**Product**
A driverless, battery-electric street sweeper for paths, squares and car parks.

**Who needs it and why**
- Cleaning contractors, campuses and business parks that cannot staff night rounds.
- They buy from a catalogue and service it with hand tools and standard spares.

**Work**
- Sweep a path at least 1.1 m wide, right up to kerbs. Touching a kerb or post must not damage it.
- Pick up grit, leaves, cigarette ends and 0.33 l cans without raising dust.
- Carry 200 kg of refuse, and at least 180 l of light litter.
- Hand over a full load without a forklift. One person must be able to move it over a level floor with a push of 150 N or less.
- Sweep for 6 hours on a charge.

**Driving**
- 7 km/h between sites; climb and hold a 12% ramp fully loaded.
- Turn round in one sweep within 7 m.
- Keep every wheel on the ground with one wheel 50 mm high.

**Limits**
- In any working position: 2.8 m long, 1.4 m wide, 1.8 m high.
- Empty mass up to 650 kg.

**Environment and safety**
- Outdoors, −20 to 45 °C, IP44.
- Stop functions to performance level d, ISO 13849-1.
- People walk around it, and may lean on it or reach into it.

**Must fit**
- The existing 48 V, 50 A charging dock. The machine backs onto its contacts, 280 mm above the ground, within 40 mm.

**Making**
- 200 a year.
- We are a welding and sheet-metal shop that also forms plastic panels. We have no press for large moulded panels, and two fitters build each machine.

## Design

**Loads first**

I take 550 kg empty, 200 kg of refuse and 20 kg of water: 770 kg, or 7.55 kN. Jolts count as 2.5 times the steady load. A person leaning on the highest sensor gives 200 N sideways.

**1. The refuse leaves in its own box**

A fixed tipping hopper would need a raised tipping point and a trip there for every load. Instead, the refuse box stands on four caster legs. The carrier reverses under it, lifts it, locks it and sweeps into it.
- The sensors and electronics form a tower over the front axle, so the rear stays low: deck at 427 mm, box underside at 517.
- The legs leave 33 mm beside each sill. The brushes reach 104 mm beyond the legs.
- Four 150 kg casters carry about 330 kg of full box. Rolling it takes about 330 × 9.81 × 0.03 = 97 N.

**2. One actuator lifts it**

Four screw columns would fit, but must run in step, and one jam tilts the box. A scissor keeps the deck level with one drive.
- Travel is 150 mm: 40 to reach the box, 110 to raise it.
- Where the box leaves the floor, the deck rises 1 mm while the actuator extends 0.64 mm. Box and deck, 365 kg, need 3.58 / 0.64 = 5.6 kN. The self-locking actuator gives 8 kN.
- The arms are 40 × 40 × 3 tube. Each outer arm bends under 1.8 kN × 0.33 m / 2 = 0.30 kN m, or 67 MPa at its drilled middle. A jolt gives 168 MPa, against 235.
- The arms pass 30 mm apart, which leaves room for a finger. Ribbon switches under the deck stop its descent and send it up.
- Four cones centre the box; two 100 N electric bolts lock it.

**3. Air carries the dirt**

A belt conveyor would have to climb from the road past the axle and part from the box at every swap. A pipe needs one sealed joint.
- The fan moves 840 m³/h. The dirty pipe is 100 mm outside and 97 inside: 0.233 / 0.0074 = 31 m/s. A 125 mm pipe would give only 20.
- The box's port faces lean 17°. The last 15 mm of lift therefore squeezes the 15 mm foam seal by 30%. Upright faces would scrape along it through the whole lift; these still slide about 14 mm, so wear is to be tested.
- The jet of dirt breaks on a baffle and drops. Air leaves through an 8 m² filter, so the fan runs clean.
- The mouth trails on parallel links and swings back over a step. It weighs under 15 kg, or 150 N; its actuator gives 500 N.

**4. Brushes that give way**

Each 510 mm brush floats on a link and swings 26° either way between two springs.
- About 60 N rests on the bristles: 60 × 0.4 × 0.25 m = 6 N m. The gearmotor gives 7 N m, 14 at peak.
- Lifting both brushes takes about 91 N m / 0.136 m = 0.7 kN. The actuator gives 3 kN.

**5. Wheels that follow the ground**

Each axle hangs on two trailing or leading arms that hold it parallel to the frame. With two such axles, one high wheel would lift another. The front beam therefore rocks 4° each way on a 20 mm pin: 810 × tan 4° = 57 mm across the track.
- The 12% ramp needs 900 N, plus 225 N rolling: 1,125 × 0.165 = 186 N m. One transaxle gives 140 N m continuously and 320 at peak. Its brake holds 16 × 25 = 400 N m.
- The front wheels roll freely as they turn about their kingpins, so at rest both together resist with about 0.7 × 2.6 kN × 35 mm = 64 N m. At full lock the levers are 106 and 70 mm, which makes 0.76 kN at the rack; it is rated 1 kN.
- Each front hub runs on two 6205 bearings, rated 14 kN each, under about 1.5 kN.
- The front beam, 40 × 40 × 5, carries 1.3 kN × 0.405 m = 0.53 kN m at its drilled middle, or 94 MPa. A jolt takes it to 235 of 355 MPa; a 3 mm wall would go past 300. It still needs a strain test.
- A full box compresses the rear springs by 17 of their 34 mm.

**6. Frame and skin**

A welded ladder of S235 tube suits the shop: rails 40 × 60 × 3, most other members 40 × 40 × 3. Axle members are S355. Most of the skin is 3 mm ASA, coloured through; the box's roof and tailgate are aluminium. The ASA grows 3 mm per metre more than steel over 40 K, so the lower panels have slots with sleeves that take the screw force.

**7. Power, leads and stops**

- Two 48 V, 100 Ah packs lie low between the axles and hold 9.6 kWh.
- Single cores of 35 mm² run through fuse, isolator and two contactors. Sensor leads climb the tower.
- Leads to the deck cross in a loose loop. A flexible hose joins mouth and riser.
- Stop buttons on tower and box act through a two-channel relay. It drops both contactors and lets the brake close.
- The lidar's window stands 15 mm above the raised box.

**Making, at 200 a year**

- Frame, arms, deck: sawn tube and laser-cut plate, welded in jigs, powder coated.
- Sleeves, pins, hubs, cones: turned; pivot bores reamed after welding.
- Mouth, ducts, box liner: stainless 304, because they stay wet and gritty.
- Cab, tail and box sides: vacuum formed and trimmed, which needs no large press. Flat panels are cut from sheet.
- Camera housings and board cover: printed in nylon powder. The lidar pedestal is injection moulded, the water tank rotomoulded.
- Motor covers: spun. Springs: coiled. Rubber flaps and skirts: die cut.
- Bought: transaxle, steering rack, actuators, gearmotors, fan, dampers, wheels, casters, batteries, sensors and most controls. The actuator board is our own.

**Assembly and service**

1. Weld and coat the frame. Pin on both axles with their dampers.
2. Fit scissor and deck cover, then batteries, tower units, fan, pipes and tank.
3. Add mast and lidar, deck, mouth and brush carrier. Lay the harness.
4. Fit lower panels and bond the cab to its inner frames. Connect its sensors, screw on the doors and fit the wheels.
5. Build the box aside and lower it onto the cones. Zero the steering, calibrate the sensors.

With the side panels off, the batteries slide out sideways. The filter leaves through the tailgate. A small hatch reaches the isolator, but each tower door has 16 screws.

**Check against the brief**

- Swept width: to be tested. The bristle tips span 1,254 mm, but on the road the brushes tilt forward by about 7°. Their outermost tips then stand about 30 mm higher than the front ones, which must flex before the outer ones reach the road.
- Kerb and post contact: to be tested.
- Cans and dust: to be tested. A can must tip to enter the 97 mm bore.
- 200 kg: lifting and rolling it are met; carrying it over a jolt is not. A jolt puts 2.5 × 3.58 / 0.83 = 10.8 kN on the raised actuator and its load pin, and both end at 10. Both must be stronger, with margin over 10.8 kN, which takes room. Litter: to be tested. About 204 l fit below the level switch, but litter heaps on the inlet side of the baffle, where the switch sits, and may trip it early. Only refuse near 1 kg/l reaches 200 kg.
- Handover: met by calculation once rolling, 97 N. Starting with the casters turned across is to be tested. Leaving the box is missed: caster brakes are set by foot, so a box left standing can roll away. They must close by spring and open by hand lever; the lever's place and its pull on four swivelling forks are to be worked out. A caster left pointing inward can touch the tyres, so the casters also need a swivel lock, or the legs must stand wider.
- Six hours: missed once the packs lose 7%. A mean draw of 1.5 kW gives 9.6 / 1.5 = 6.4 h, which leaves little for cold or ageing packs. Larger, heated packs are needed, sized from the measured draw, of which the fan can take 1.2 kW; they add mass, and the trays are full, so they need denser cells or room elsewhere.
- Speed: met, 8 km/h. Ramp: holding is met, 400 N m of brake against 149. Climbing is not shown, since 186 N m exceeds the continuous 140: the transaxle must be rated higher, or its heating worked out for the longest ramp, which the buyer has yet to give.
- Turning: met, about 6.2 m over the brushes.
- One wheel 50 mm high: met, 57 mm.
- Size: met in length and height; width is to be tested. Length is 2,495 mm, or about 2,600 with the brushes raised and swung forward; width 1,370 with both swung out, which leaves 15 mm a side for splaying bristles (if they splay further, the swing must be cut); height 1,604.
- Mass: 550 kg estimated, to be weighed.
- Dock: met in height, but missed in reach if the dock is flat. A full box lowers the contacts by about 25 mm. The rubber buffers stand 11 mm proud of the contacts and hold them off a flat dock; their height must be set from how far the dock's contacts stand out, and the touch itself is to be tested.
- IP44: missed by the computer. The tower is ventilated through holes of up to 7 mm, where IP44 bars a 1 mm wire, so what stands in it must be sealed itself. The actuator board has its cover; router, safety relay and sensor hub are bought to IP65. The computer makes 90 W, and its finned case has about 0.13 m². Sealed, at 10 W/m² K, it would run 90 / (10 × 0.13) = 69 K above the air, so it needs a sealed case with a larger heat sink, which is to be worked out. Batteries, fan, drives, lidar, cameras, sonars, lamps and stop buttons are listed without a rating, so IP44 or better must be specified for them. The rest needs a spray test.
- Temperature: to be tested. In frost the tank stays empty and the present packs must charge indoors.
- Performance level d: the relay and the box's stop radio are rated for it; the whole chain is to be validated.
- Leaning: to be tested. The mast sees only 13 MPa, but the lidar and the plastic saucer lie in the load path.
- Reaching in: missed. The raised deck's sides are open, and only the ribbon switches guard the gap that closes there. Bellows round the deck must close those sides and fold beside its rails, as the ribbon switches come down to 6 mm above the deck cover; the folded height is to be worked out.
- Hand tools and standard spares: not met throughout. Bonded cab panels must be cut loose and the actuator board is our own, so both need stocked spares, and the panels a repair method.
- Two fitters: not shown. Hours per machine, and lifting gear for frame, axles and the 44 kg batteries, are to be worked out.

One more weak spot remains. A square 40 mm step cannot be climbed from rest: the box's weight alone asks 349 N m of the rear axle, which peaks at 320. It takes a stronger transaxle, sized from the highest step on the buyer's routes, which is still to be asked. Grip is to be tested too: at 40 mm the rear tyres need a friction coefficient of 0.86.

**Open points**

The model lacks every change asked for above.
- Before release: actuator, load pin, caster brakes and swivel locks or wider legs, bellows, buffers, the computer's sealed case.
- Also before release, once the draw is measured: packs; once the buyer has named ramps and steps: transaxle.

design.py (build123d, millimetres) builds the pieces and their assembly, and ends with product, the parts list, where each made piece names the folder of its shop programs. Its other words: bodies: what moves as one, the first standing still; joins: how the copies of a body hold; joints: a tree, each at 0 in the pose drawn; stops: copies that meet at the end of a range; loops: pins that close a linkage; rolls: how it runs on the floor; springs: their two ends; cables: drawn only; order: each copy with the way it comes from, and how far; show: about six seconds of the product at work; along: threaded on before the wire is fixed; slings: cloth or cord fast to two bodies; yearly: how many are made in a year; spec: the ratings, loads, sizes and flows of such a product; drives: what moves each axis; tools: tool points with their payload. Part 1 of 6:

FILE: design.py
"""Swap-body autonomous street sweeper. X forward, Y left, Z up; the origin is on the ground under the rear axle."""
import math
from bisect import bisect
from collections import defaultdict
from contextlib import contextmanager
from functools import cache
from itertools import accumulate

from build123d import *


# ---- Main sizes
WHEELBASE = 1110
TYRE_D, TYRE_W = 330, 90
AXLE_Z = TYRE_D / 2
TRACK = 810
HALF_W = 460
SILL_Z, SILL_TOP, DECK_Z = 115, 200, 427
SKIN, SEAM, BOND = 3, 2, 0.15  # panel wall, gap between panels, adhesive line
TRIM, SURROUND_T = 4, 6
EDGE_BREAK = 0.3  # on cut sheet that a hand meets

# ---- Cab: rows from the chin to the roof's rear edge.
# x and z on the centre line, height of the section where it ends at CAB_BACK, depth and fullness of its corner
CAB_BACK = 380
CAB_ROWS = [(1352, 40, 40, 300, 3.5), (1392, 165, 165, 310, 3.5), (1446, 342, 342, 350, 3.4), (1472, 415, 415, 375, 3.3), (1477, 442, 442, 380, 3.3),
            (1458, 475, 475, 365, 3.3), (1412, 513, 513, 335, 3.2), (1356, 575, 575, 310, 3.1), (1331, 635, 635, 300, 3), (1312, 720, 712, 300, 3),
            (1243, 894, 830, 300, 3), (1166, 1088, 925, 290, 3), (1112, 1215, 990, 270, 3), (1042, 1290, 1030, 240, 3), (962, 1341, 1065, 210, 3),
            (863, 1380, 1100, 185, 3), (645, 1421, 1160, 140, 3), (545, 1440, 1200, 120, 3.1), (470, 1444, 1235, 115, 3.1), (400, 1444, 1260, 112, 3.1)]
WAIST_Z, SHOULDER_Z, TUMBLEHOME = 560, 1355, 58
PILLAR_TURN, PILLAR_TURN_X, PILLAR_TURN_W = 20, 670, 100  # the pillar turns in at its rear edge
NOSE_TOP, CHIN_Z, BUMPER_Z, BUMPER_TOP, CAP_BACK = 627, 165, 110, 180, 517
FACE_PULL, ROOF_PULL = 22, 68  # the black face and roof leave their tools at these angles above level
BROW_Z, BROW = 1200, [(70, 0), (160, 2), (230, 8), (280, 18), (305, 26)]  # their seam: y, and its drop there
BROW_CORNER = [(339, 1215), (328, 1205), (317, 1191)]  # y and z where the face rises beside the door to meet the roof
CAP_EDGE = [(684, -420), (684, -385, 30), (612, -300, 120), (612, 300, 120), (684, 385, 30), (684, 420)]  # seen from above

# ---- Side view of the panels: corners as x, z and radius
FACE_EDGE = [(1291, 628), (1245, 700, 400), (1015, 1265, 150), (690, SHOULDER_Z)]
DOOR = [(541, SHOULDER_Z), (558, 1235, 700), (775, 615, 650), (1081, 493), (1165, 605, 230), *FACE_EDGE]
PILLAR = [(517, SHOULDER_Z), (548, 1100, 2000), (582, 498), (850, 485, 500), (1000, 547), (900, SHOULDER_Z)]
PANEL_SEAM_X, TAIL_X = 495, -470
MID_PANEL = [(PANEL_SEAM_X, SILL_Z), (1100, SILL_Z), (1100, 380), (1081, 493), (1000, 600), (582, 600), (582, DECK_Z, 60), (PANEL_SEAM_X, DECK_Z)]
REAR_PANEL = [(TAIL_X, 150), (-410, SILL_Z), (PANEL_SEAM_X, SILL_Z), (PANEL_SEAM_X, DECK_Z), (TAIL_X, DECK_Z)]
NOSE_SIDE = [(1100, 60), (1520, 60), (1520, 700), (1150, 700), (1081, 493), (1100, 380)]
SURROUND = [(519, 1378, 8), (551, 1100, 2000), (590, 462, 10), (1060, 462, 20), (1068, 402, 10), (1132, 402, 10), (1122, 490, 60), (1182, 580, 150), (1286, 603, 12), (1286, 659, 20),
            (1258, 706, 200), (1026, 1277, 160), (700, 1367, 40), (670, 1378, 20)]
SURROUND_LAP, ISOLATOR_WINDOW = 42, (598, 515, 668, 675)
TOWER_HATCH = (581, 500, 669, 744)
TOWER_LOCK = (650, 695)
REAR_ARCH, FRONT_ARCH, ARCH_TRIM = (0, 168, 204), (1120, 150, 217), 20  # centre and inner radius
NOSE_OPENING_W, NOSE_OPENING_Z, HOOD_CAMERA_Z, HOOD_SONAR, HOOD_LAP, SEAM_TAPE = 470, 400, 601, (150, 456), 24, (30, 2)
BEZEL_W, BEZEL_Z = 580, 575
LIGHT_LEAD = (1260, 441)
LIGHT_STRIP = [(1143, 487, 9), (1215, 459, 400), (1310, 442, 600), (1424, 428, 9), (1422, 407, 9), (1308, 422, 600), (1210, 440, 400), (1137, 467, 9)]
SCOOP = [(740, 1186, 34), (872, 1170, 18), (822, 1250, 70), (740, 1260, 34)]
SCOOP_EYE, SCOOP_AIM = Vector(758, -398, 1221), Vector(1, -0.42, -0.1).normalized()
SCOOP_FLANGE, SCOOP_LIP = [(731, 1178, 43), (900, 1158, 30), (900, 1240, 25), (731, 1273, 43)], 1.2  # the flange lies behind the door; the lip's land
GRILLE_AT, GRILLE_PITCH, GRILLE_COLUMNS, GRILLE_ROWS, GRILLE_LEAN = (738, 1017), 16, 6, 19, 0.43
NUMBER_PLATE = [(827, 817, 8), (862, 737, 8), (948, 728, 8), (907, 811, 8)]
DOOR_SCREWS = [(672, 1338), (740, 1316), (884, 1280), (1020, 1195), (1050, 1130), (1092, 1030), (1135, 920), (1186, 795), (1244, 668), (1165, 603), (1095, 540),
               (925, 592), (790, 712), (680, 940), (618, 1120), (572, 1285)]
MID_SCREWS = [(612, 480), (725, 474), (940, 497), (1074, 470), (1082, 415)]
PILLAR_SCREWS, KEY_SWITCH = [(590, 825)], (770, 646)  # the switch is on the left only
SONAR_D, BUTTON_HOLE, CAMERA_D = 24, 22.5, 20
SONARS = [(833, 559), (593, 1070), (757, 432), (1300, 555)]
SIDE_CAMERA, TOWER_STOP, REFLECTORS = (765, 1080), (553, 1200), [(668, 244), (613, 152)]
DECK_SCREW_Z, SILL_SCREW_Z = 403, 134
PANEL_SLOT, SEAM_SLOT = (10.4, 7.4), (8, 4.5)  # ASA grows by 3 a metre more than steel over 40 K
PANEL_SLEEVE = (5.2, 7, 15, 1.5)  # takes the screw's force in each panel slot, so that the skin can slide: bore, shank, flange and its thickness
REAR_PANEL_SCREWS = [(x, DECK_SCREW_Z) for x in (-430, -262, -85, 100, 290, 478)] + [(x, SILL_SCREW_Z) for x in (270, 460)]
MID_PANEL_SCREWS = [(880, 405)] + [(x, SILL_SCREW_Z) for x in (554, 648, 838)]
SEAM_SCREWS = [(506, 330), (506, 222)]

# ---- Mast and pod
MAST_X, LIDAR_D, LIDAR_Z, LIDAR_TOP = 752, 100, 1475, 1553
PEDESTAL = [(56, 1507), (78, 1425), (126, 1355)]  # radius and height
PEDESTAL_R = SKIN / 2  # in its inside corners; the outside ones have a wall more
ANTENNA_LEAD_X = -66
SAUCER_D, SAUCER_DISH, SAUCER_DOME, SAUCER_PLUG_D = 305, (17, 50), (33, 20), 10  # rise and radius of the flat
POD = [(965, 1300), (985, 1352, 20), (1075, 1369, 20), (1136, 1348, 32), (1128, 1294, 18), (1098, 1282, 8), (1104, 1190), (965, 1190)]
POD_W, POD_WALL, POD_CAMERA = 130, 5, (1098, 1326)

# ---- Refuse box
BOX_X0, BOX_X1, BOX_Z0, BOX_Z1 = -560, 515, 517, 1385
BOX_HALF, BOX_ROLL, BOX_ROLL_DEPTH, BOX_FRONT_R, BOX_REAR_R = 455, 30, 25, 250, 45
TEARDROP = [(-522, 1338, 30), (-522, 620, 30), (-270, 620, 700), (376, 900, 200), (366, 1195, 190), (-60, 1328, 1100)]
TEARDROP_RISE = 6
BOX_HATCH = [(17, 550, 4), (463, 550, 4), (463, 725, 14), (17, 725, 4)]
BOX_FLAP = [(92, 1025, 4), (257, 1025, 4), (257, 1156, 4), (92, 1156, 4)]
BOX_LOCK, BOX_PULL, FLAP_PULL, BOX_STOP = (240, 705), (240, 655), (174, 1132), (384, 1206)
FINGER_PULL, STOP_GUARD = [(-14, -8, 4), (14, -8, 4), (22, 10, 4), (-22, 10, 4)], (56, 9, 1.5)  # the guard's diameter, height and floor
BOX_SCREWS_X = [-470, -320, -175, -40, 95, 230, 365]
LEG_X, LEG_Y, LEG, LEG_R, LEG_END_Y = (-404, 424), 510, (25, 50, 2), 75, 397  # the legs ride well inside the brushes' reach
CASTER_H, CASTER_D, CASTER_TRAIL, LEG_FOOT_T, CASTER_TURN = 112, 75, 25, 12, (45, 0)

# ---- Tail and wheel covers
TAIL_END, TAIL_END_W, TAIL_END_Z, TAIL_LAMP_Y, TAIL_SONAR_Y = -540, 820, (205, 345), 370, 300
RIM_D, COVER_D, COVER_DOME_D, COVER_RISE, BADGE_D, COVER_PCD = 245, 236, 208, 12, 115, 220
ROOF_LAMP_W, ROOF_LEAD_Z, ROOF_LAMP = 480, 1400, [(585, 1386), (585, 1412), (514, 1412), (514, 1434, 3), (482, 1434, 6), (482, 1402, 10), (500, 1386, 10)]  # its lens stands out behind the cap
TAIL_FITTING_Z, TAIL_CAMERA_Z, CONTACT_SCREW_Y = 275, 320, 65
CONTACT_BRACKET, DOCK_BUFFER = (170, 48, 4), (40, 25, 23)  # width, height and wall; diameter, height and stud

# ---- Tube sections as width, height and wall; clearance holes
RAIL, SQUARE, POST, BOX_RAIL, BOX_BAR = (40, 60, 3), (40, 40, 3), (30, 30, 2), (60, 30, 3), (50, 25, 2)
ANGLE, LINER_RIB = (30, 30, 5), (25, 25, 1.5)
CLEAR = {3: 3.4, 4: 4.5, 5: 5.5, 6: 6.6, 8: 9, 10: 11, 12: 13.5}
VENT_D, WIDE_WASHER = 4, (6.4, 18, 1.6)
RIVET_NUT = {5: (7, 10), 6: (9, 12)}  # hole and length as set, for threads in walls of 3 and under
NUT_HOLE = {d: size[0] for d, size in RIVET_NUT.items()}

# ---- Every pivot: a 16 mm shoulder screw in a clevis, two flanged bushes in a welded sleeve. Every eye: a 10 mm shoulder screw in two lugs
PIN_D, PIN_PLAY, PIN_HEAD, PIN_THREAD = 16, 0.05, (24, 5), 18
SLEEVE_D, SLEEVE_BORE, SLEEVE_L, BUSH_L = 25, 18, 45, 12
CLEVIS_T, CLEVIS_R, CLEVIS_GAP, CLEVIS_REACH, CLEVIS_W = 6, 9, 48, 37, 44  # as wide outside as the screw's shoulder is long, so that the nut seats on that
CLEVIS_SPAN, ARM_END = CLEVIS_GAP + 2 * CLEVIS_T, 20
LUG_T, LUG_GAP, LUG_REACH, LUG_W, EYE_D, EYE_BORE = 5, 20, 24, 40, 26, 10.2
ACTUATOR_EYE_PLAY, DAMPER_EYE_PLAY = 0.4, 0.6
# ISO 7379: shoulder's length, thread, its length, head
SHOULDER_SCREWS = {8: (25, 6, 11, 13, 5.5), 10: (LUG_GAP + 2 * LUG_T, 8, 13, 16, 7), 12: (16, 10, 16, 18, 9), 16: (60, 12, PIN_THREAD, 24, 11)}

# ---- Ladder frame
CAP_T = 5
RAIL_Y, RAIL_Z, RAIL_X = 220, 280, (TAIL_END + SKIN + CAP_T, 1330)
RAIL_IN, RAIL_OUT, RAIL_LOW, RAIL_TOP = RAIL_Y - RAIL[0] / 2, RAIL_Y + RAIL[0] / 2, RAIL_Z - RAIL[1] / 2, RAIL_Z + RAIL[1] / 2
CROSS_X = (-460, 520, 880, 1310)
OUTRIGGER_X, FLOOR_BAR_X = (-300, 44, 228), (607, 880)
BAR_Z, BAR_END_Y, DECK_SCREW_Y = 405, 452, 326
BAR_LOW, BAR_TOP, PANEL_Y = BAR_Z - SQUARE[1] / 2, BAR_Z + SQUARE[1] / 2, HALF_W - SKIN
TRAY_X, TRAY_Y, TRAY_Z, TRAY_LIP, TRAY_T = (OUTRIGGER_X[2], FLOOR_BAR_X[1]), 260, 118, 28, 3
TRAY_TOP = TRAY_Z + TRAY_LIP
BATTERY, BATTERY_Y, BATTERY_SCREWS, BATTERY_GRIP_X = (630, 178, 230), 357, (280, 55), 190
BATTERY_PLUGS, BATTERY_PLUG_Z = (803, 837), 345
DECK_COVER_X, DECK_OPENING, DECK_CABLE_WINDOW, WELL_T = (TAIL_X + 2, 584), (-452, -210, 330, 210), (465, 120, 545, 200), 3

# ---- Axles and steering
SWING_REACH = 305
REAR_PAD_X, REAR_PAD, REAR_PAD_SCREWS = 28, (100, 60, 8), (36, 18)
REAR_PIVOT_X, FRONT_PIVOT_X = REAR_PAD_X + REAR_PAD[2] + SWING_REACH - ARM_END, WHEELBASE - SWING_REACH
# The front beam rocks on a pin in a cradle, which swings on two arms, so that all four wheels stay on the road.
ROCK, ROCK_PIN_D, ROCK_SLEEVE, ROCK_BUSH, ROCK_STOP_T = 4, 20, (23, 29), (16.5, 1.5), 8  # the sleeve's bore and outside; a bush's length and flange
THRUST_PAD, THRUST_PAD_Y, THRUST_PLAY = (40, 30, 8), 180, 0.5
CRADLE_X, CRADLE_TOP = WHEELBASE - SQUARE[0] / 2 - THRUST_PLAY - THRUST_PAD[2] - RAIL[0] / 2, AXLE_Z + SQUARE[1] / 2
CRADLE_LOW, DAMPER_BAR_X = CRADLE_TOP - RAIL[1], CRADLE_X + SQUARE[0] / 2 + LUG_REACH
FRONT_ARM_SLOPE, CRADLE_Y = 4.5, 235
DAMPER_Y, DAMPER_LOW = {"rear": 285, "front": 160}, {"rear": AXLE_Z + SQUARE[1] / 2 + LUG_REACH, "front": CRADLE_TOP + 38}
DAMPER_SHUT, DAMPER_STROKE, DAMPER_SEATS, BUMP_STOP, COIL_D = 162, 40, (36, 32), (34, 18), 58  # the seats from the lower and the upper eye
DAMPER_L = {end: BAR_Z - z for end, z in DAMPER_LOW.items()}
# As drawn the box stands on its legs: each front spring carries 1.2 kN and each rear one 0.7 kN. A full box sinks the rear by 17 of its 34; a bump stop takes the last 8.
COIL_WIRE, COIL_FREE, COIL_TURNS = {"rear": 9, "front": 8}, {"rear": 135.5, "front": 135.5}, 6
# The steering arms' eyes stay outboard of the rails at full lock. The rack lies behind them, so that the inner wheel turns further than the outer.
KINGPIN_Y, KNUCKLE_W, STEER_ARM, STEER_TRAVEL, RACK_BEHIND = 325, 60, (107, 2), 56, 140
RACK_X, RACK_END_Y, RACK_Z, RACK_POST, RACK_PLATE_T = WHEELBASE - RACK_BEHIND, 120, 192, 40, 8
RACK_SEAT_Z, RACK_SCREWS = CRADLE_TOP + RACK_POST + RACK_PLATE_T, [(x, y) for x in (50, 76) for y in (-35, 35)]
STEER_BOSS, TIE_ROD_T = (20, 12), SHOULDER_SCREWS[12][0] - 0.4
TIE_ROD_RUN = (RACK_BEHIND - STEER_ARM[0], KINGPIN_Y - STEER_ARM[1] - RACK_END_Y)  # forward and outward from the rack's end
TIE_ROD_Z, TIE_ROD_L = AXLE_Z + CLEVIS_GAP / 2 + STEER_BOSS[1], math.hypot(*TIE_ROD_RUN)
HUB_D, HUB_FLANGE_D, HUB_Z, HUB_FACE, WHEEL_PCD = 68, 124, (-35, 16), 11, 100  # along the axle, from the wheel's middle
PHASE_SOCKETS, ENCODER_SOCKETS = [(-130 + 20 * k, 48 + 12 * k, 80) for k in (-1, 0, 1)], [(-130, y, 66) for y in (102, 120)]  # on the transaxle's motor
BEARING, RIM_LIP = (25, 52, 15), 41
SKIRT_X, SKIRT_Z, SKIRT_T, SKIRT_RAIL_X, SKIRT_SCREWS_X, SKIRT_SCREW_Z = (800, 1320), (12, 116), 5, 835, (860, 1005, 1150, 1295), 106

# ---- Deck and its scissor
SCISSOR_X, SCISSOR_L, SCISSOR_RISE, OUTER_Y, ARM_GAP = CROSS_X[0] + RAIL[0] / 2 + CLEVIS_REACH, 680, 160, 160, 30  # a finger has room between the arms (EN 1570-1)
INNER_Y, SCISSOR_ANGLE = OUTER_Y - SQUARE[0] - ARM_GAP, math.degrees(math.asin(SCISSOR_RISE / SCISSOR_L))
PIN_BOSS_L, SCISSOR_GRIP = OUTER_Y - INNER_Y - 3, OUTER_Y - INNER_Y + SLEEVE_L + 1.5
INNER_TIES, OUTER_TIE, DECK_TRAVEL = (120, 575), 80, (-40, 110)
SET_SCREW, SET_SCREW_AT = (5, 6), 34  # M5 x 6, so far from the inner arm's middle
ROLLER_D, ROLLER_W, TRACK_X, TRACK_T, TRACK_BELOW = 32, 15, (185, 305), 10, 30
DECK_RAIL_X, DECK_RAIL_Y, CONE_X, DECK_BAR_X = (-480, 550), 350, (SCISSOR_X, 297), (205, 430)
CONE_D, CONE_H, CONE_Y, CONNECTOR_Y, DECK_CABLE_Y = 50, 22, 300, -150, -60
LOCK_X, LOCK_STROKE, LOCK_SCREW_X, LOCK_Z = -50, 25, 36, BOX_Z0 + 15
RUB_PAD_X, RAIL_PAD_X, RAIL_HOLES_X = (-399, -73, 140, 354), -264, (-299, -156, 11, 28, 41, 207)
DECK_SENSOR, DECK_REST, DECK_REST_Y = (505, 308, 58), (20, BOX_Z0 - SQUARE[1] + DECK_TRAVEL[0] - DECK_Z), 225  # x, y and height; diameter and height
# Ribbon switches lie under every tube of the deck that closes on the cover, and stay 6 clear of it when the deck stands on its rests.
SAFETY_STRIP, STRIP_END_Y, SHORT_STRIP_Y, END_BAR_X = (25, 4), 325, 240, DECK_RAIL_X[0] + SQUARE[0] / 2
JACK_FOOT_Z, LOAD_PIN_HEAD = 135, 20

# ---- Tower
FLOOR_X, FLOOR_Y, FLOOR_Z, SONAR_NOTCH = (587, 1050), PANEL_Y - 1, BAR_TOP + 5, (28, 44)
# A splash plate carries the floor on over the front wheels and the brushes; its seal lies against the nose.
SPLASH_T, SPLASH_SEAL, SPLASH_SCREWS_Y = 3, 6, (-400, -260, 260, 400)
SPLASH_EDGE = [(FLOOR_X[1] + SPLASH_SEAL, 440, 4), (1133, 440, 8), (1144, 451, 8), (1200, 451, 300), (1424, 419, 218), (1449, 248, 400), (1464, 162, 750)]
POST_X, POST_TOP, STAY_Z = (602, 880), 1240, 985
FOOT_T, STAY_SCREWS, FRONT_FOOT_SCREWS, FRONT_FOOT_Y = 5, (-28, 28), (35, 63), round(HALF_W - SKIN - BOND - SURROUND_T, 2)
MID_SHELF_Z, TOP_SHELF_Z, SHELF_END_X, SHELF_LIP, SHELF_SCREW_DROP = 680, 915, (1180, 1080), 30, 18
CABLE_SLOT = (785, -190, 855, 190)
UPPER_SLOT = (*CABLE_SLOT[:3], -20)
WALL_SCREW_Z = (480, 800, 1180)
WALL_EDGE = [(447, 430), (444, 560), (438, 700), (436, 850), (428, 1000), (425, 1045), (380, 1045), (380, 1095), (420, 1095), (410, 1200), (397, 1300), (360, 1374), (338, 1392),
             (298, 1405), (248, 1415), (150, 1424)]
MAST_D, MAST_PLATE, MAST_SCREW_X, LIDAR_SCREW_R, SAUCER_SCREW_R = 60, (120, 470, 6), 40, 40, 42
MAST_FOOT = POST_TOP + POST[1] + MAST_PLATE[2]
TANK, TANK_AT, TANK_WALL, TANK_RIB_R, TANK_ROD_Y = (360, 160, 400), (820, 330), 5, 25, 88
TANK_PORTS, FILL_Z = {"Float valve": -110, "Vent plug": 60, "Suction fitting": 120}, 935
BOARD, BOARD_AT, BOARD_LIFT, BOARD_COVER, BOARD_COVER_SCREW = (100, 160, 1.6), (925, -95), 10, (110, 170, 52, 2), 96
BOARD_FLANGE, BOARD_GASKET_T, BOARD_WINDOW = 4, 3, (18, 132)  # each window passes a row of plugs; the cover's feet squeeze the gasket to 2
BOARD_SCREWS = [(x, y) for x in (-44, 44) for y in (-74, 13.5, 74)]
BOARD_PLUGS = {"supply": (-40, -54), "tank level": (-40, -27), "mouth actuator": (-40, 0), "brush actuator": (-40, 27), "deck": (-40, 54),
               "can": (42, -54), "pump": (42, -27), "front lamps": (42, 0), "tail lamps": (42, 27), "roof lamp": (42, 54), "standby": (42, 40.5)}
BOARD_ROWS = sorted({x for x, _ in BOARD_PLUGS.values()})

# ---- Bought electrics: length, width and height of the case; x, y and the level that it stands on; its sockets
UNITS = {"Traction controller": ((110, 180, 60), (990, -95, FLOOR_Z), 8),
         "Water pump": ((70, 110, 60), (990, 125, FLOOR_Z), 4),
         "Converter 24 V": ((100, 130, 50), (990, -325, FLOOR_Z), 3),
         "Main contactor": ((90, 150, 70), (850, -330, FLOOR_Z), 7),
         "Second contactor": ((60, 90, 65), (735, -135, FLOOR_Z), 3),
         "Fuse box": ((50, 110, 50), (745, -330, FLOOR_Z), 7),
         "Service switch": ((56, 90, 170), (633, -340, FLOOR_Z), 5),
         "Drive distributor": ((100, 110, 50), (700, 145, FLOOR_Z), 10),
         "Converter 12 V": ((90, 70, 40), (690, -135, MID_SHELF_Z), 3),
         "Autonomy computer": ((170, 190, 70), (1085, -85, MID_SHELF_Z), 11),
         "Router": ((100, 110, 30), (1110, 115, MID_SHELF_Z), 2),
         "Safety relay": ((90, 110, 60), (960, 115, MID_SHELF_Z), 15),
         "Stop receiver": ((60, 70, 40), (690, 135, MID_SHELF_Z), 1),
         "Sensor hub": ((110, 170, 36), (990, -90, TOP_SHELF_Z), 9),
         "Speaker": ((80, 60, 80), (690, -142, TOP_SHELF_Z), 1)}

# ---- Suction mouth and ducts
MOUTH_X, MOUTH_Y, MOUTH_TOP, MOUTH_LIP, MOUTH_T, MOUTH_SIDE_T = (590, 775), 220, 100, 50, 2, 6
MOUTH_LIFT, MOUTH_FLOAT, MOUTH_JACK_AT = (-15, 70), 70, (660, -100)
# It trails on four parallel links, so that it swings back and up over a step. Their run and drop; the frame's lower and upper eye
LINK, LINK_Y, LINK_T, LINK_BORE = (135, 81), 140, 20, 12
LINK_GAP, LINK_LUG_T = 21, 4  # a fork is 1 narrower than its screw's shoulder, so that the nut cannot pinch the link
LINK_EYES = [(CROSS_X[2], RAIL_LOW - LUG_REACH), (CROSS_X[2] - RAIL[0] / 2 - LUG_REACH, RAIL_TOP - LUG_REACH)]
MOUTH_WHEEL, MOUTH_WHEEL_X, SKID_RAMP = (80, 25), 630, ((712, 4), (779, 52))
VANE_APEX_X, VANE_END_Y, VANE_SCREWS, FLAP_T = 622, 210, (32, 127, 222), 3
MOUTH_EYE = MOUTH_FLOAT + EYE_D / 2 + 1
RISER_X, DUCT_D, DUCT_WALL, RISER_FOOT, NECK_TOP, HOSE_LAP, HOSE_WALL = 700, 125, 1.5, 345, 140, 32, 2
# The dirty side is narrower than the clean one: the fan's 840 m3/h rise at 31 m/s, and enter under the nozzle's rubber lip at 30
PICKUP_D, NECK_FOOT, NOZZLE_Z, NOZZLE_WALL, NOZZLE_SLITS = 100, 70, 25, 3, 12
PORT_Z, AIR_PORT_Y, PORT_PLATE, RISER_SCREWS = 1080, 140, (-85, -85, 225, 85), (30, 76)
PORTS = ((0, PICKUP_D), (AIR_PORT_Y, DUCT_D))  # y and diameter
# Both port faces lean, so that the rising box closes on the seal in its last 15 and squeezes it by 30%
PORT_LEAN, PORT_PLATE_T, PORT_SEAL_T, BOX_PORT_X = 17, 3, 15, 544
PORT_X = round(BOX_PORT_X + 0.7 * PORT_SEAL_T / math.cos(math.radians(PORT_LEAN)), 1)
FLAP_SCREWS_Y, FRONT_FLAP_Z, REAR_FLAP_Z, FRONT_LIP = (-190, -65, 65, 190), 116, 60, 26
FAN_X, FAN_W, FAN_R, FAN_SCREWS = 773, 87, 150, [(x, y) for x in (25, 62) for y in (-45, 45)]
SPIGOT_D, EXHAUST, EXHAUST_LEG, EXHAUST_END_X = DUCT_D - 2 * DUCT_WALL - 0.4, (831, -125, PORT_Z + 107), 80, 578  # where it turns to the rear

# ---- Brushes, in the frame of their carrier, which tilts forward
CARRIER_AT, CARRIER_TILT, CARRIER_Y, CARRIER_LIFT = (CROSS_X[3], 0, RAIL_LOW - CLEVIS_REACH), 5, 75, (-6, 13.5)  # lowered, it allows for load and bristle wear
CARRIER_PLATE = [(-24, -24, 22), (30, -24, 30), (100, -4, 20), (150, 35), (248, 55, 6), (248, 80, 6), (209, 164, 6), (153, 146, 6), (96, 118, 6), (90, 58, 6), (42, 58, 6), (26, 22), (-24, 24, 22)]
# Each brush floats on its own link and rests on the road by its weight. Two springs centre its arm: a kerb folds it in, and a post swings it back.
FLOAT_X, ARM_Z, FLOAT, SWING_X, SWING_Y, SWING = 65, 85, 14, 187, 175, 26
BEAM_Z, BEAM_Y, CARRIER_TIE, CARRIER_TIE_Y = ARM_Z - CLEVIS_REACH - SQUARE[1] / 2, 208, (170, 112), 85
ARM_L, ARM_ANGLE, BUFFER_AT, BUFFER_D, QUADRANT_T = 265, 48, 65, 20, 5
GUARD_D, GUARD_T, GEAR_D, GEAR_SCREW_R, COVER_SCREW_R, JET_R, JET_AIM = 300, 6, 70, 46, 104, 130, 45
SAFETY_EDGE, SAFETY_EDGE_ARC = (16, 26), 240
MOTOR_COVER = [(0, 80), (68, 80, 24), (88, 0, 6), (114, 0)]
SHAFT_D, SHOULDER_DROP, BRUSH_HUB_H, BRUSH_HUB_D, BRUSH_SCREW_R = 20, 77, 45, (36, 80), 30
BRUSH_D, BRUSH_TOP_D, BRUSH_H = 510, 290, 130
ARM_SPRING_D, ARM_SPRING_WIRE, ARM_SPRING_TURNS, ARM_SPRING_HOOK = 34, 5, 20.25, 0.9  # the quarter turn crosses its hooks; how far a hook's wire lies off its hole's middle
SPRING_TAB = (18, 8, 20)  # the tongue's width, its hole, and the tab's length behind the hole
ARM_SPRING_ANCHOR, ARM_SPRING_AT, ARM_SPRING_Z = (10, 64), 188, LUG_REACH - CLEVIS_SPAN / 2  # from the arm's pivot

# ---- Inside the box
BOX_FRAME_Y, BOX_INSET, BOX_FLOOR_Z, TAPE_T = BOX_HALF - SKIN, 32, BOX_Z0 + BOX_RAIL[1], 3
BOX_RAIL_X, BOX_POST_Y, BOX_RAIL_Y = (BOX_X0 + BOX_ROLL, BOX_X1 - BOX_INSET), BOX_FRAME_Y - TAPE_T - POST[0] / 2, BOX_FRAME_Y - BOX_RAIL[0] / 2
BOX_BAR_Y = BOX_POST_Y - POST[0] / 2
ROOF_T, ROOF_Y, GATE_T, GATE_Z, HINGE_Y, HINGE_OUT, KNOB_Y = 2, 429, 3, (512, 1300), 280, 5.5, 250
BOX_TOP_BARS_X, BOX_FRONT_BARS_Z = (-490, 235), (612, 1110)
GASKET_T, GATE_RIB = 15, (26, 10)
LINER_X, LINER_Y, LINER_TOP, LINER_T = (BOX_X0 + GATE_T + 0.7 * GASKET_T, BOX_X1 - ROOF_T - BOX_BAR[0] - 3), 350, 1200, 1.5  # it squeezes the gasket by 30%
LINER_RINGS_X, LINER_FRONT_RIB_Z, FLOOR_SILLS_X = (LINER_X[0] + LINER_RIB[0] / 2, -200, 130), 790, (-190, 70)  # they bear the fan's 3 kPa and the refuse
STRUT_FOOT, STRUT_HEAD, STRUT_W = (BOX_RAIL_X[0] + POST[0] / 2, 620), (BOX_X0 + GATE_T + 16, 1050), SHOULDER_SCREWS[8][0]
STRUT_L, STRUT_STROKE = math.dist(STRUT_FOOT, STRUT_HEAD), 291
BOX_PORT_Z, SOCKET_W, LEG_SCREWS, DRAIN_X = PORT_Z - DECK_TRAVEL[1], 100, (38, 16), -300
# The dirt's jet breaks on a baffle; the air rises through a panel filter of 8 square metres into the room over a shelf, and an uptake leads it to the port.
FILTER, FILTER_X, FILTER_RIM, FILTER_ROD_Y, FILTER_ROD_L, FILTER_BAR, FILTER_STOP = (600, 500, 100), -130, 20, 270, 135, (30, 6), (460, 25, 2)
FILTER_PLAY, FILTER_SHELF_X, FILTER_SHELF_Z, BAFFLE_X, BAFFLE_Z, UPTAKE_X, SHAKER_FOOT, SHAKER_LEAD = 1.5, -470, 1150, 190, 880, 380, 7, (60, 1010)
LEVEL_SWITCH, TRANSMITTER, TRANSMITTER_AT = (240, BAFFLE_Z - 40), (80, 60, 30), (200, 1090)  # the transmitter lies behind the flap
DISPLAY_Z, GATE_LEAD_Z, BOX_LAMP_AT = GATE_Z[1] - 190, GATE_Z[1] - 60, (60, GATE_Z[1] - 24)  # y of the lamp's lead, and its height

# ---- Bought screw actuators: length drawn in, tube, rod, motor diameter and length
JACKS = {"Deck actuator": (362, 50, 28, 64, 150), "Mouth actuator": (198, 30, 16, 36, 70), "Brush actuator": (268, 40, 20, 48, 100)}

# ---- Standard screws by their use; the locking ones have a nylon patch
SCREWS = {"Locking plate screw": "ISO7380 M5x10", "Locking panel screw": "ISO7380 M5x12", "Locking strap screw": "ISO7380 M5x16", "Cover screw": "ISO7380 M4x12", "Board screw": "ISO7380 M3x6",
          "Locking trim screw": "ISO7380 M4x10", "Mounting screw, thread lock": "ISO4762 M8x20", "Flange screw, thread lock": "ISO4762 M6x16", "Brush screw, thread lock": "ISO4762 M6x25",
          "Skid screw, thread lock": "ISO4762 M6x20", "Shell screw, thread lock": "ISO4762 M6x10", "Wheel bolt, thread lock": "ISO4017 M10x16",
          "Wheel cover screw": "ISO7380 M4x8", "Locking skin screw": "ISO7380 M5x16"}
BLACK_SCREWS = ("Locking trim screw", "Locking skin screw", "Wheel cover screw")


X, Y, Z = Vector(1, 0, 0), Vector(0, 1, 0), Vector(0, 0, 1)
SIDES = (-1, 1)  # right, left
SIDE_VIEW = Plane.XZ  # x and z, seen from the right


# ---------------------------------------------------------------- Sketch and feature helpers
def outline(corners):
    """A flat face through corners (x, y) or (x, y, radius)."""
    points, runs = [Vector(c[0], c[1]) for c in corners], []
    for k, (corner, p) in enumerate(zip(corners, points)):
        if len(corner) < 3:
            runs.append([p])
            continue
        a, b = (points[k - 1] - p).normalized(), (points[(k + 1) % len(points)] - p).normalized()
        half = math.acos(a.dot(b)) / 2
        leg = corner[2] / math.tan(half)
        runs.append([p + a * leg, p + (a + b).normalized() * (corner[2] / math.sin(half) - corner[2]), p + b * leg])
    edges = []
    for run, following in zip(runs, runs[1:] + runs[:1]):
        if len(run) == 3:
            edges.append(Edge.make_three_point_arc(*run))
        if (following[0] - run[-1]).length > 1e-6:
            edges.append(Edge.make_line(run[-1], following[0]))
    face = Face(Wire(edges))
    return face if face.normal_at().Z > 0 else -face


def disc(x, y, r):
    return Face(Wire.make_circle(r, Plane((x, y, 0))))


def patch(x0, y0, x1, y1, r=0):
    return outline([(x, y, r) if r else (x, y) for x, y in ((x0, y0), (x1, y0), (x1, y1), (x0, y1))])


def grown(face, by):
    """The face's outer edge moved out (or in) by so much."""
    result = Face(face.faces()[0].outer_wire().offset_2d(by))
    return result if result.normal_at().Z > 0 else -result


def largest(shape):
    return max(Compound(shape).faces() if isinstance(shape, list) else shape.faces(), key=lambda f: f.area)


def ring(radius, count, start=0.0):
    return [(radius * math.cos(math.radians(start + 360 * k / count)), radius * math.sin(math.radians(start + 360 * k / count))) for k in range(count)]


def pad(face, start, end, plane=Plane.XY, mode=Mode.ADD):
    """Extrudes a sketch face between two heights over a plane."""
    extrude(plane.offset(start) * face, end - start, dir=plane.z_dir, mode=mode)


def block(x0, x1, y0, y1, z0, z1, mode=Mode.ADD):
    add(Solid.make_box(abs(x1 - x0), abs(y1 - y0), abs(z1 - z0), Plane((min(x0, x1), min(y0, y1), min(z0, z1)))), mode=mode)


def boss(d, length, at, way=Z, mode=Mode.ADD):
    add(Solid.make_cylinder(d / 2, length, Plane(Vector(at), z_dir=way)), mode=mode)


def drill(d, depth, spots, way=-Z):
    """Holes from each spot along way."""
    add([Solid.make_cylinder(d / 2, depth, Plane(Vector(at), z_dir=way)) for at in spots], mode=Mode.SUBTRACT)


def turned(profile, mode=Mode.ADD):
    """Revolves corners (radius, z) about Z."""
    revolve(Plane.XZ * outline(profile), Axis.Z, mode=mode)


# ---------------------------------------------------------------- The cab's surface
def smooth_rows(rows, count):
    """Rows at even steps along the centre line, on curves that don't overshoot."""
    steps = [math.dist(a[:2], b[:2]) for a, b in zip(rows, rows[1:])]
    rates = [[(v - u) / h for u, v in zip(a, b)] for a, b, h in zip(rows, rows[1:], steps)]
    slopes = [rates[0], *([2 * p * q / (p + q) if p * q > 0 else 0 for p, q in zip(a, b)] for a, b in zip(rates, rates[1:])), rates[-1]]
    starts, out = [0, *accumulate(steps)], []
    for i in range(count):
        s = starts[-1] * i / (count - 1)
        k = min(bisect(starts, s) - 1, len(steps) - 1)
        t, h = (s - starts[k]) / steps[k], steps[k]
        out.append([(1 + 2 * t) * (1 - t) ** 2 * a + t * (1 - t) ** 2 * h * p + t * t * (3 - 2 * t) * b + t * t * (t - 1) * h * q
                    for a, b, p, q in zip(rows[k], rows[k + 1], slopes[k], slopes[k + 1])])
    return out


def half_width(x, z):
    """The cab's flank: upright to the waist, leaning in above it, and turning in along the pillar's rear edge."""
    rise = max(z - WAIST_Z, 0) / (SHOULDER_Z - WAIST_Z)
    fade = min(max((z - DECK_Z - 80) / 160, 0), 1)
    turn = max(PILLAR_TURN_X - 110 * rise - x, 0) / PILLAR_TURN_W
    return HALF_W - TUMBLEHOME * rise ** 2 - PILLAR_TURN * fade ** 2 * (3 - 2 * fade) * turn ** 2 / (1 + turn ** 2 / 4)


@cache
def cab_net(sections=50, across=18):
    """Points of the outer surface: a row for each section, from the right rear round the front to the left rear."""
    net = []
    for x1, z1, z_back, depth, full in smooth_rows(CAB_ROWS, sections):
        length = math.hypot(x1 - CAB_BACK, z1 - z_back)
        turns = [k * math.pi / 400 for k in range(201)]
        spots = [(depth * (1 - abs(math.cos(t)) ** (2 / full)), math.sin(t) ** (2 / full)) for t in turns] + [(depth + (length - depth) * k / 100, 1) for k in range(1, 101)]
        fine = []
        for s, share in spots:
            x, z = x1 + (CAB_BACK - x1) * s / length, z1 + (z_back - z1) * s / length
            fine.append((x, share * half_width(x, z), z))
        run = [0, *accumulate(math.dist(a, b) for a, b in zip(fine, fine[1:]))]
        half = []
        for k in range(across + 1):
            s = run[-1] * k / across
            i = min(bisect(run, s) - 1, len(fine) - 2)
            half.append(Vector(fine[i]) + (Vector(fine[i + 1]) - Vector(fine[i])) * ((s - run[i]) / (run[i + 1] - run[i])))
        net.append([Vector(p.X, -p.Y, p.Z) for p in half[:0:-1]] + half)
    return net


@cache
def cab(depth=0.0):
    """The cab as a solid, so far inside its outer surface."""
    net, wires = cab_net(), []
    for k, row in enumerate(net):
        below, above, points = net[max(k - 1, 0)], net[min(k + 1, len(net) - 1)], []
        flat = (row[len(row) // 2] - row[0]).cross(Y).normalized()
        for i, p in enumerate(row):
            out = (row[min(i + 1, len(row) - 1)] - row[max(i - 1, 0)]).cross(above[i] - below[i]).normalized()
            if k in (0, len(net) - 1):
                out -= flat * out.dot(flat)
            points.append(p - out * depth)
        wires.append(Wire([Edge.make_spline(points, parameters=list(range(len(points)))), Edge.make_line(points[-1], points[0])]))
    return Solid.make_loft(wires)


@cache
def on_cab(x, z, depth=0.0):
    """The point of the right flank at x, z and its outward normal."""
    point, normal = min(cab(depth).find_intersection_points(Axis((x, -2 * HALF_W, z), Y)), key=lambda hit: hit[0].Y)
    return point, normal if normal.Y < 0 else -normal


def flip(v, side):
    """A point or direction of the right side, on that side."""
    return Vector(v.X, -side * v.Y, v.Z)


def cab_layer(outer, inner):
    """Keeps what lies between two depths under the cab's surface."""
    add(cab(outer), mode=Mode.INTERSECT)
    add(cab(inner), mode=Mode.SUBTRACT)


def cab_holes(d, spots, sides=(-1,)):
    """Holes square to the cab's surface."""
    places = [(flip(p, side), flip(n, side)) for p, n in (on_cab(*spot) for spot in spots) for side in sides]
    add([Solid.make_cylinder(d / 2, 30, Plane(p + n * 12, z_dir=-n)) for p, n in places], mode=Mode.SUBTRACT)


def left_hand(part):
    with BuildPart() as mirrored:
        add(part.mirror(Plane.XZ))
    return mirrored.part


# ---------------------------------------------------------------- Stock shapes
def tube_section(section):
    w, h, wall = section
    return patch(-w / 2, -h / 2, w / 2, h / 2, 1.5 * wall) - patch(wall - w / 2, wall - h / 2, w / 2 - wall, h / 2 - wall, 0.5 * wall)


def sawn_tube(section, length, top=(), bottom=(), side=(), through=(), across=()):
    """A tube along Z. Holes (diameter, z): in its top (+Y), bottom or side (+X) wall, through top and bottom, or across both sides."""
    w, h, wall = section
    with BuildPart() as tube:
        pad(tube_section(section), 0, length)
        for holes, way, size, depth in ((top, Y, h, wall), (bottom, -Y, h, wall), (side, X, w, wall), (through, Y, h, h), (across, X, w, w)):
            for d, z in holes:
                drill(d, depth + 0.5, [way * size / 2 + Z * z], -way)
    return tube.part


def round_tube(d, wall, length, mitre=False):
    """A tube along Z; with a mitre, its far end rises at 45 degrees toward +X."""
    with BuildPart() as tube:
        pad(disc(0, 0, d / 2) - disc(0, 0, d / 2 - wall), 0, length + d * mitre)
        if mitre:
            split(bisect_by=Plane((0, 0, length), z_dir=(-1, 0, 1)), keep=Keep.BOTTOM)
    return tube.part


def elbow_tube(section, first, radius, second):
    """A tube that rises along Z and is bent through 90 degrees toward +X."""
    with BuildPart() as tube:
        pad(tube_section(section), 0, first)
        revolve(Plane.XY.offset(first) * tube_section(section), Axis((radius, 0, first), Y), 90)
        pad(tube_section(section), 0, second, Plane((radius, 0, first + radius), x_dir=-Z, z_dir=X))
    return tube.part


def plate(face, t, *holes):
    """A flat piece on XY with holes (diameter, spots)."""
    with BuildPart() as flat:
        pad(face, 0, t)
        for d, spots in holes:
            drill(d, t, [(x, y, t) for x, y in spots])
    return flat.part


def bent(path, t, radius):
    """The section of a sheet that follows a path, with its thickness to the left. A corner may bring its own inner radius."""
    points = [Vector(p[0], p[1]) for p in path]
    ways, near, far = [(b - a).normalized() for a, b in zip(points, points[1:])], [], []
    for k, p in enumerate(points):
        a, b, r = ways[max(k - 1, 0)], ways[min(k, len(ways) - 1)], path[k][2] if len(path[k]) > 2 else radius
        q, turn = p + Z.cross(a + b) * (t / (1 + a.dot(b))), a.cross(b).Z
        near.append((p.X, p.Y, r + t * (turn > 0)) if turn else (p.X, p.Y))
        far.append((q.X, q.Y, r + t * (turn < 0)) if turn else (q.X, q.Y))
    return outline(near + far[::-1])


def centred(w, h, r=0):
    return patch(-w / 2, -h / 2, w / 2, h / 2, r)


def corners(x, y, about=(0, 0)):
    return [(about[0] + i * x, about[1] + k * y) for i in SIDES for k in SIDES]


def slots(size, spots):
    return [Pos(*spot) * centred(*size, size[1] / 2) for spot in spots]


def hexagon(across_flats):
    return outline(ring(across_flats / math.sqrt(3), 6))


def body_of(profile):
    with BuildPart() as body:
        turned(profile)
    return body.part


def bush_profile(bore, d, z0, z1, edge=0.5):
    """A ring with its four edges broken."""
    a, b = bore / 2, d / 2
    return [(a + edge, z0), (b - edge, z0), (b, z0 + edge), (b, z1 - edge), (b - edge, z1), (a + edge, z1), (a, z1 - edge), (a, z0 + edge)]


# ---------------------------------------------------------------- Cab panels (vacuum formed, then routed)
def panel(region, *neighbours):
    """A panel's trim line: its region less its neighbours, drawn in by half a seam."""
    for other in neighbours:
        region = largest(region - other)
    return grown(region, -SEAM / 2)


def door_trim():
    return panel(outline(DOOR))


def pillar_trim():
    return panel(outline(PILLAR), outline(DOOR))


def nose_trim():
    return panel(outline(NOSE_SIDE), outline(DOOR), disc(*FRONT_ARCH))


def grille_holes():
    """Staggered holes that shrink toward the top and bottom of the patch: {diameter: spots}."""
    holes = defaultdict(list)
    for row in range(GRILLE_ROWS):
        drop = row * GRILLE_PITCH * 0.68
        d = (7, 7, 7, 6, 6, 5, 5, 4, 3, 3)[abs(row - GRILLE_ROWS // 2)]
        holes[d] += [(GRILLE_AT[0] + GRILLE_LEAN * drop + GRILLE_PITCH * (k + row % 2 / 2), GRILLE_AT[1] - drop) for k in range(GRILLE_COLUMNS)]
    return holes


@cache
def make_right_door():
    with BuildPart() as door:
        pad(door_trim() - outline(SCOOP), 0, HALF_W + 20, SIDE_VIEW)
        cab_layer(0, SKIN)
        cab_holes(4.5, DOOR_SCREWS)
        cab_holes(CAMERA_D, [SIDE_CAMERA])
        add([Solid.make_cylinder(d / 2, HALF_W + 20, SIDE_VIEW.shift_origin((x, 0, z))) for d, spots in grille_holes().items() for x, z in spots], mode=Mode.SUBTRACT)
    return door.part


def make_left_door():
    return left_hand(make_right_door())


@cache
def plain_pillar():
    with BuildPart() as pillar:
        pad(pillar_trim(), 0, HALF_W + 20, SIDE_VIEW)
        cab_layer(0, SKIN)
        cab_holes(SONAR_D, SONARS[:2])
        cab_holes(BUTTON_HOLE, [TOWER_STOP])
        cab_holes(CLEAR[4], PILLAR_SCREWS)
    return pillar.part


def hatch_opening():
    x0, z0, x1, z1 = TOWER_HATCH
    return patch(x0 - 30, z0 - 30, x1 + 1.5, z1 + 1.5, 4.5)


def make_right_pillar():
    with BuildPart() as pillar:
        add(plain_pillar())
        pad(hatch_opening(), 0, HALF_W + 20, SIDE_VIEW, Mode.SUBTRACT)
    return pillar.part


def make_left_pillar():
    with BuildPart() as pillar:
        add(left_hand(plain_pillar()))
        cab_holes(BUTTON_HOLE, [KEY_SWITCH], sides=(1,))
    return pillar.part


def make_tower_hatch():
    with BuildPart() as hatch:
        pad(patch(*TOWER_HATCH), 0, HALF_W + 20, SIDE_VIEW)
        cab_layer(0, SKIN)
        cab_holes(CLEAR[6], [TOWER_LOCK])
    return hatch.part


def surround_trim():
    return outline(SURROUND) - grown(grown(outline(DOOR), -SURROUND_LAP - 15), 15) - patch(*ISOLATOR_WINDOW, 10)


@cache
def make_right_surround():
    """The inner frame to which pillar, nose, face and cap are bonded, and the door is screwed."""
    with BuildPart() as surround:
        pad(surround_trim(), 0, HALF_W + 20, SIDE_VIEW)
        cab_layer(SKIN + BOND, SKIN + BOND + SURROUND_T)
        cab_holes(5, DOOR_SCREWS + MID_SCREWS + PILLAR_SCREWS)  # for M4 inserts
        cab_holes(SONAR_D + 1, SONARS[:2])
        cab_holes(BUTTON_HOLE + 1, [TOWER_STOP, KEY_SWITCH])
        cab_holes(7, [TOWER_LOCK])
        for place in shell_screws(-1):
            drill(7, 20, [place.position], axis_of(place))  # for M6 inserts
    return surround.part


def make_left_surround():
    return left_hand(make_right_surround())


@cache
def make_right_cheek():
    """The nose is formed in three pieces: two cheeks and the hood between them."""
    with BuildPart() as cheek:
        pad(nose_trim() & patch(0, CHIN_Z, 2000, NOSE_TOP), NOSE_OPENING_W / 2, HALF_W + 20, SIDE_VIEW)
        cab_layer(0, SKIN)
        cab_holes(SONAR_D, SONARS[3:])
        cab_holes(6, [LIGHT_LEAD])
    return cheek.part


def make_left_cheek():
    return left_hand(make_right_cheek())


def make_hood():
    """It laps under both cheeks and under the black face."""
    with BuildPart() as hood:
        block(1200, 1600, -NOSE_OPENING_W / 2 - HOOD_LAP, NOSE_OPENING_W / 2 + HOOD_LAP, NOSE_OPENING_Z, NOSE_TOP + HOOD_LAP)
        cab_layer(SKIN + BOND, 2 * SKIN + BOND)
        for d, y, z in ((CAMERA_D, 0, HOOD_CAMERA_Z), *((SONAR_D, side * HOOD_SONAR[0], HOOD_SONAR[1]) for side in SIDES)):
            point, normal = on_front(y, z, SKIN + BOND)
            drill(d, 20, [point + normal * 5], -normal)
    return hood.part


def make_nose_bezel():
    """The dark band under the black face, which carries the front camera."""
    with BuildPart() as bezel:
        block(1200, 1600, -BEZEL_W / 2, BEZEL_W / 2, BEZEL_Z, NOSE_TOP)
        cab_layer(-BOND - SKIN, -BOND)
        point, normal = on_front(0, HOOD_CAMERA_Z, SKIN + BOND)
        drill(CAMERA_D, 20, [point], normal)
    return bezel.part


def pull_view(angle):
    """Looking along a pull that rises by this angle: x is across, y runs up the front."""
    return Plane((0, 0, 0), x_dir=Y, z_dir=(math.cos(math.radians(angle)), 0, math.sin(math.radians(angle))))


FACE_VIEW, ROOF_VIEW = pull_view(FACE_PULL), pull_view(ROOF_PULL)


def cab_in(view, depth):
    return cab(depth).moved(view.location.inverse())


def on_front(y, z, depth=0.0):
    """The point of the cab's front at y, z and its outward normal."""
    point, normal = max(cab(depth).find_intersection_points(Axis((1600, y, z), -X)), key=lambda hit: hit[0].X)
    return point, normal if normal.X > 0 else -normal


def under_roof(x, y):
    return max((hit for hit, _ in cab(SKIN).find_intersection_points(Axis((x, y, 1600), -Z))), key=lambda p: p.Z)


def door_edge(low, high):
    """Points under the skin, a seam clear of the door's front and upper edge, between two heights."""
    edge = outline([(600, 628), *FACE_EDGE, (600, SHOULDER_Z)]).outer_wire().offset_2d(SEAM)
    return [on_cab(p.X, p.Y, SKIN)[0] for p in sorted((edge.position_at(k / 70) for k in range(70)), key=lambda p: p.Y) if p.X > 705 and low < p.Y < high]


def mirrored_outline(view, points):
    right = [view.to_local_coords(p) for p in points]
    return outline([(p.X, p.Y) for p in right] + [(-p.X, p.Y) for p in right[::-1]])


@cache
def face_trim():
    """The black face seen along its pull: from the nose, up between the doors, to the roof."""
    chin = [on_front(-y, NOSE_TOP + 4, SKIN)[0] for y in (60, 150, 220, 270)]
    brow = [on_front(-y, BROW_Z - drop - SEAM / 2, SKIN)[0] for y, drop in BROW[::-1]]
    corner = [on_front(-y, z, SKIN)[0] for y, z in BROW_CORNER]
    return mirrored_outline(FACE_VIEW, chin + door_edge(NOSE_TOP + 14, BROW_Z) + corner + brow)

@cache
def roof_trim():
    """The black roof seen along its pull, with openings under the pedestal and the pod."""
    brow = [on_front(-y, BROW_Z - drop + 0.5, SKIN)[0] for y, drop in BROW]
    back = [under_roof(x, -y) for x, y in ((676, 368), (640, 316), (622, 255), (617, 190), (617, 70))]
    mast, pod = (ROOF_VIEW.to_local_coords(under_roof(x, 0)).Y for x in (MAST_X, POD_CAMERA[0] - 45))
    return mirrored_outline(ROOF_VIEW, brow + door_edge(BROW_Z - BROW[-1][1] + 22, 1400) + back) - disc(0, mast, LIDAR_D / 2 + 2) - disc(0, pod, 13)


def make_black_face():
    with BuildPart() as face:
        pad(face_trim(), 1250, 1700)
        add(cab_in(FACE_VIEW, 0), mode=Mode.INTERSECT)
        add(cab_in(FACE_VIEW, SKIN), mode=Mode.SUBTRACT)
    return face.part


def make_black_roof():
    with BuildPart() as roof:
        pad(roof_trim(), 1400, 1800)
        add(cab_in(ROOF_VIEW, 0), mode=Mode.INTERSECT)
        add(cab_in(ROOF_VIEW, SKIN), mode=Mode.SUBTRACT)
    return roof.part


def cap_trim():
    return outline([(CAP_BACK, -420), *CAP_EDGE, (CAP_BACK, 420)])


def make_roof_cap():
    with BuildPart() as cap:
        pad(cap_trim(), SHOULDER_Z + SEAM / 2, 1500)
        cab_layer(0, SKIN)
    return cap.part


def make_roof_tape():
    """Closes the seam between cap and black roof from below."""
    (width, t), x = SEAM_TAPE, CAP_EDGE[2][0]
    with BuildPart() as tape:
        pad(outline([(x - 12, -292), (x - 2, -318), (x + 24, -345), (x + 46, -322), (x + width - 4, -270), (x + width - 8, -200),
                     (x + width - 8, 200), (x + width - 4, 270), (x + 46, 322), (x + 24, 345), (x - 2, 318), (x - 12, 292)]), SURROUND[0][1] + 1, 1500)
        cab_layer(SKIN + BOND, SKIN + BOND + t)
    return tape.part


def make_brow_tape():
    """Closes the seam between black face and black roof from behind."""
    half = [(y, BROW_Z - drop) for y, drop in BROW] + BROW_CORNER[::-1]
    (width, t), seam = SEAM_TAPE, [(side * y, z) for side in SIDES for y, z in half[::side]]
    with BuildPart() as tape:
        pad(outline([(y, z - width / 2) for y, z in seam] + [(y, z + width / 2) for y, z in seam[::-1]]), 900, 1300, Plane.YZ)
        pad(grown(outline(SURROUND), 1), -HALF_W, HALF_W, SIDE_VIEW, Mode.SUBTRACT)
        cab_layer(SKIN + BOND, SKIN + BOND + t)
    return tape.part


def arch_trim():
    x, z, r = FRONT_ARCH
    return (disc(x, z, r + ARCH_TRIM) - disc(x, z, r)) & patch(1101, BUMPER_TOP + 1, 1520, 500)


@cache
def make_right_arch_trim():
    """The front half of the front arch's trim."""
    with BuildPart() as trim:
        pad(arch_trim(), 0, HALF_W + 20, SIDE_VIEW)
        cab_layer(-BOND - SKIN, -BOND)
    return trim.part


def make_left_arch_trim():
    return left_hand(make_right_arch_trim())


@cache
def make_right_bumper():
    with BuildPart() as bumper:
        block(FRONT_ARCH[0] + FRONT_ARCH[2], 1520, -HALF_W, -NOSE_OPENING_W / 2, BUMPER_Z, BUMPER_TOP)
        cab_layer(-BOND - SKIN, -BOND)
    return bumper.part


def make_left_bumper():
    return left_hand(make_right_bumper())


@cache
def make_right_light_strip():
    with BuildPart() as strip:
        pad(outline(LIGHT_STRIP), 0, HALF_W + 20, SIDE_VIEW)
        cab_layer(-BOND - SKIN, -BOND)
    return strip.part


def make_left_light_strip():
    return left_hand(make_right_light_strip())


def plate_middle():
    return [sum(corner[k] for corner in NUMBER_PLATE) / len(NUMBER_PLATE) for k in (0, 1)]


def make_number_plate():
    x, z = plate_middle()
    return plate(Pos(-x, -z) * outline(NUMBER_PLATE), SKIN)


@cache
def make_right_scoop():
    """A funnel let into the door, through which a camera looks forward. Its flange backs the whole of its run-out."""
    funnel = lambda wall: Solid.make_cone(19 + wall, 33 + wall, 140 + wall, Plane(SCOOP_EYE - SCOOP_AIM * 3 * wall, z_dir=SCOOP_AIM))
    with BuildPart() as face:
        pad(grown(outline(SCOOP), -0.4), 0, HALF_W + 20, SIDE_VIEW)
        add(cab(0), mode=Mode.INTERSECT)
    with BuildPart() as scoop:
        pad(outline(SCOOP_FLANGE), 0, HALF_W + 20, SIDE_VIEW)
        add(cab(SKIN + BOND + SURROUND_T), mode=Mode.SUBTRACT)
        add(funnel(2.5))
        add(cab(SKIN + BOND), mode=Mode.INTERSECT)
        add(face.part - cab(2 * SKIN))
        add(funnel(0), mode=Mode.SUBTRACT)
        lip, out = on_cab(SCOOP_EYE.X, SCOOP_EYE.Z)
        extrude(largest(funnel(0) & Plane(lip - out * SCOOP_LIP, z_dir=out)), SKIN, dir=out, mode=Mode.SUBTRACT)  # blunts the lip over the camera
        boss(CAMERA_D + 0.3, 30, SCOOP_EYE + SCOOP_AIM, -SCOOP_AIM, Mode.SUBTRACT)
    return scoop.part


def make_left_scoop():
    return left_hand(make_right_scoop())


# ---------------------------------------------------------------- Lower panels and trims
def make_rear_panel():
    return plate(panel(outline(REAR_PANEL), disc(*REAR_ARCH)) - slots(PANEL_SLOT, REAR_PANEL_SCREWS), SKIN)


def make_middle_panel():
    face = panel(outline(MID_PANEL), outline(DOOR), outline(PILLAR), disc(*FRONT_ARCH)) - slots(PANEL_SLOT, MID_PANEL_SCREWS) - slots(SEAM_SLOT, SEAM_SCREWS)
    return plate(face, SKIN, (4.5, MID_SCREWS), (SONAR_D, [SONARS[2]]))


def sill_trim(x0, x1):
    """A length of the sill with its arches."""
    arches = [disc(x, z, r + ARCH_TRIM) for x, z, r in (REAR_ARCH, FRONT_ARCH)]
    strip = outline([(TAIL_X + 1, 150), (-410, SILL_Z), (1099, SILL_Z), (1099, 500), (TAIL_X + 1, 500)]) & patch(x0, 0, x1, 500)
    face = largest(((patch(TAIL_X, 0, 1099, SILL_TOP) + arches) & strip) - disc(*REAR_ARCH) - disc(*FRONT_ARCH))
    return plate(face, TRIM, (PANEL_SLEEVE[2] + 4, [(x, z) for x, z in REAR_PANEL_SCREWS + MID_PANEL_SCREWS if z < SILL_TOP and x0 < x < x1]))


def make_sill_trim():
    return sill_trim(TAIL_X, PANEL_SEAM_X - SEAM / 2)


def make_front_sill_trim():
    """Parted from the rear one at the panels' seam, so that each panel can grow and come off by itself."""
    return sill_trim(PANEL_SEAM_X + SEAM / 2, FRONT_ARCH[0])


def tail_body(wall=0.0):
    """The tail as a solid along Z, from its rim (z = 0) to its back; x is across, y is up."""
    depth, sections = TAIL_X - TAIL_END, []
    rim, back = (HALF_W, 150, DECK_Z), (TAIL_END_W / 2, *TAIL_END_Z)
    for z in (-12 * bool(wall), depth - wall):
        w, low, high = (a + (b - a) * z / depth + math.copysign(wall * math.hypot(1, (b - a) / depth), b - a) for a, b in zip(rim, back))
        sections.append(Plane.XY.offset(z) * patch(-w, low, w, high, 25 - 0.85 * wall).outer_wire())
    body = Solid.make_loft(sections, ruled=True)
    return body.fillet(8 - wall, body.faces().sort_by(Axis.Z)[-1].edges())
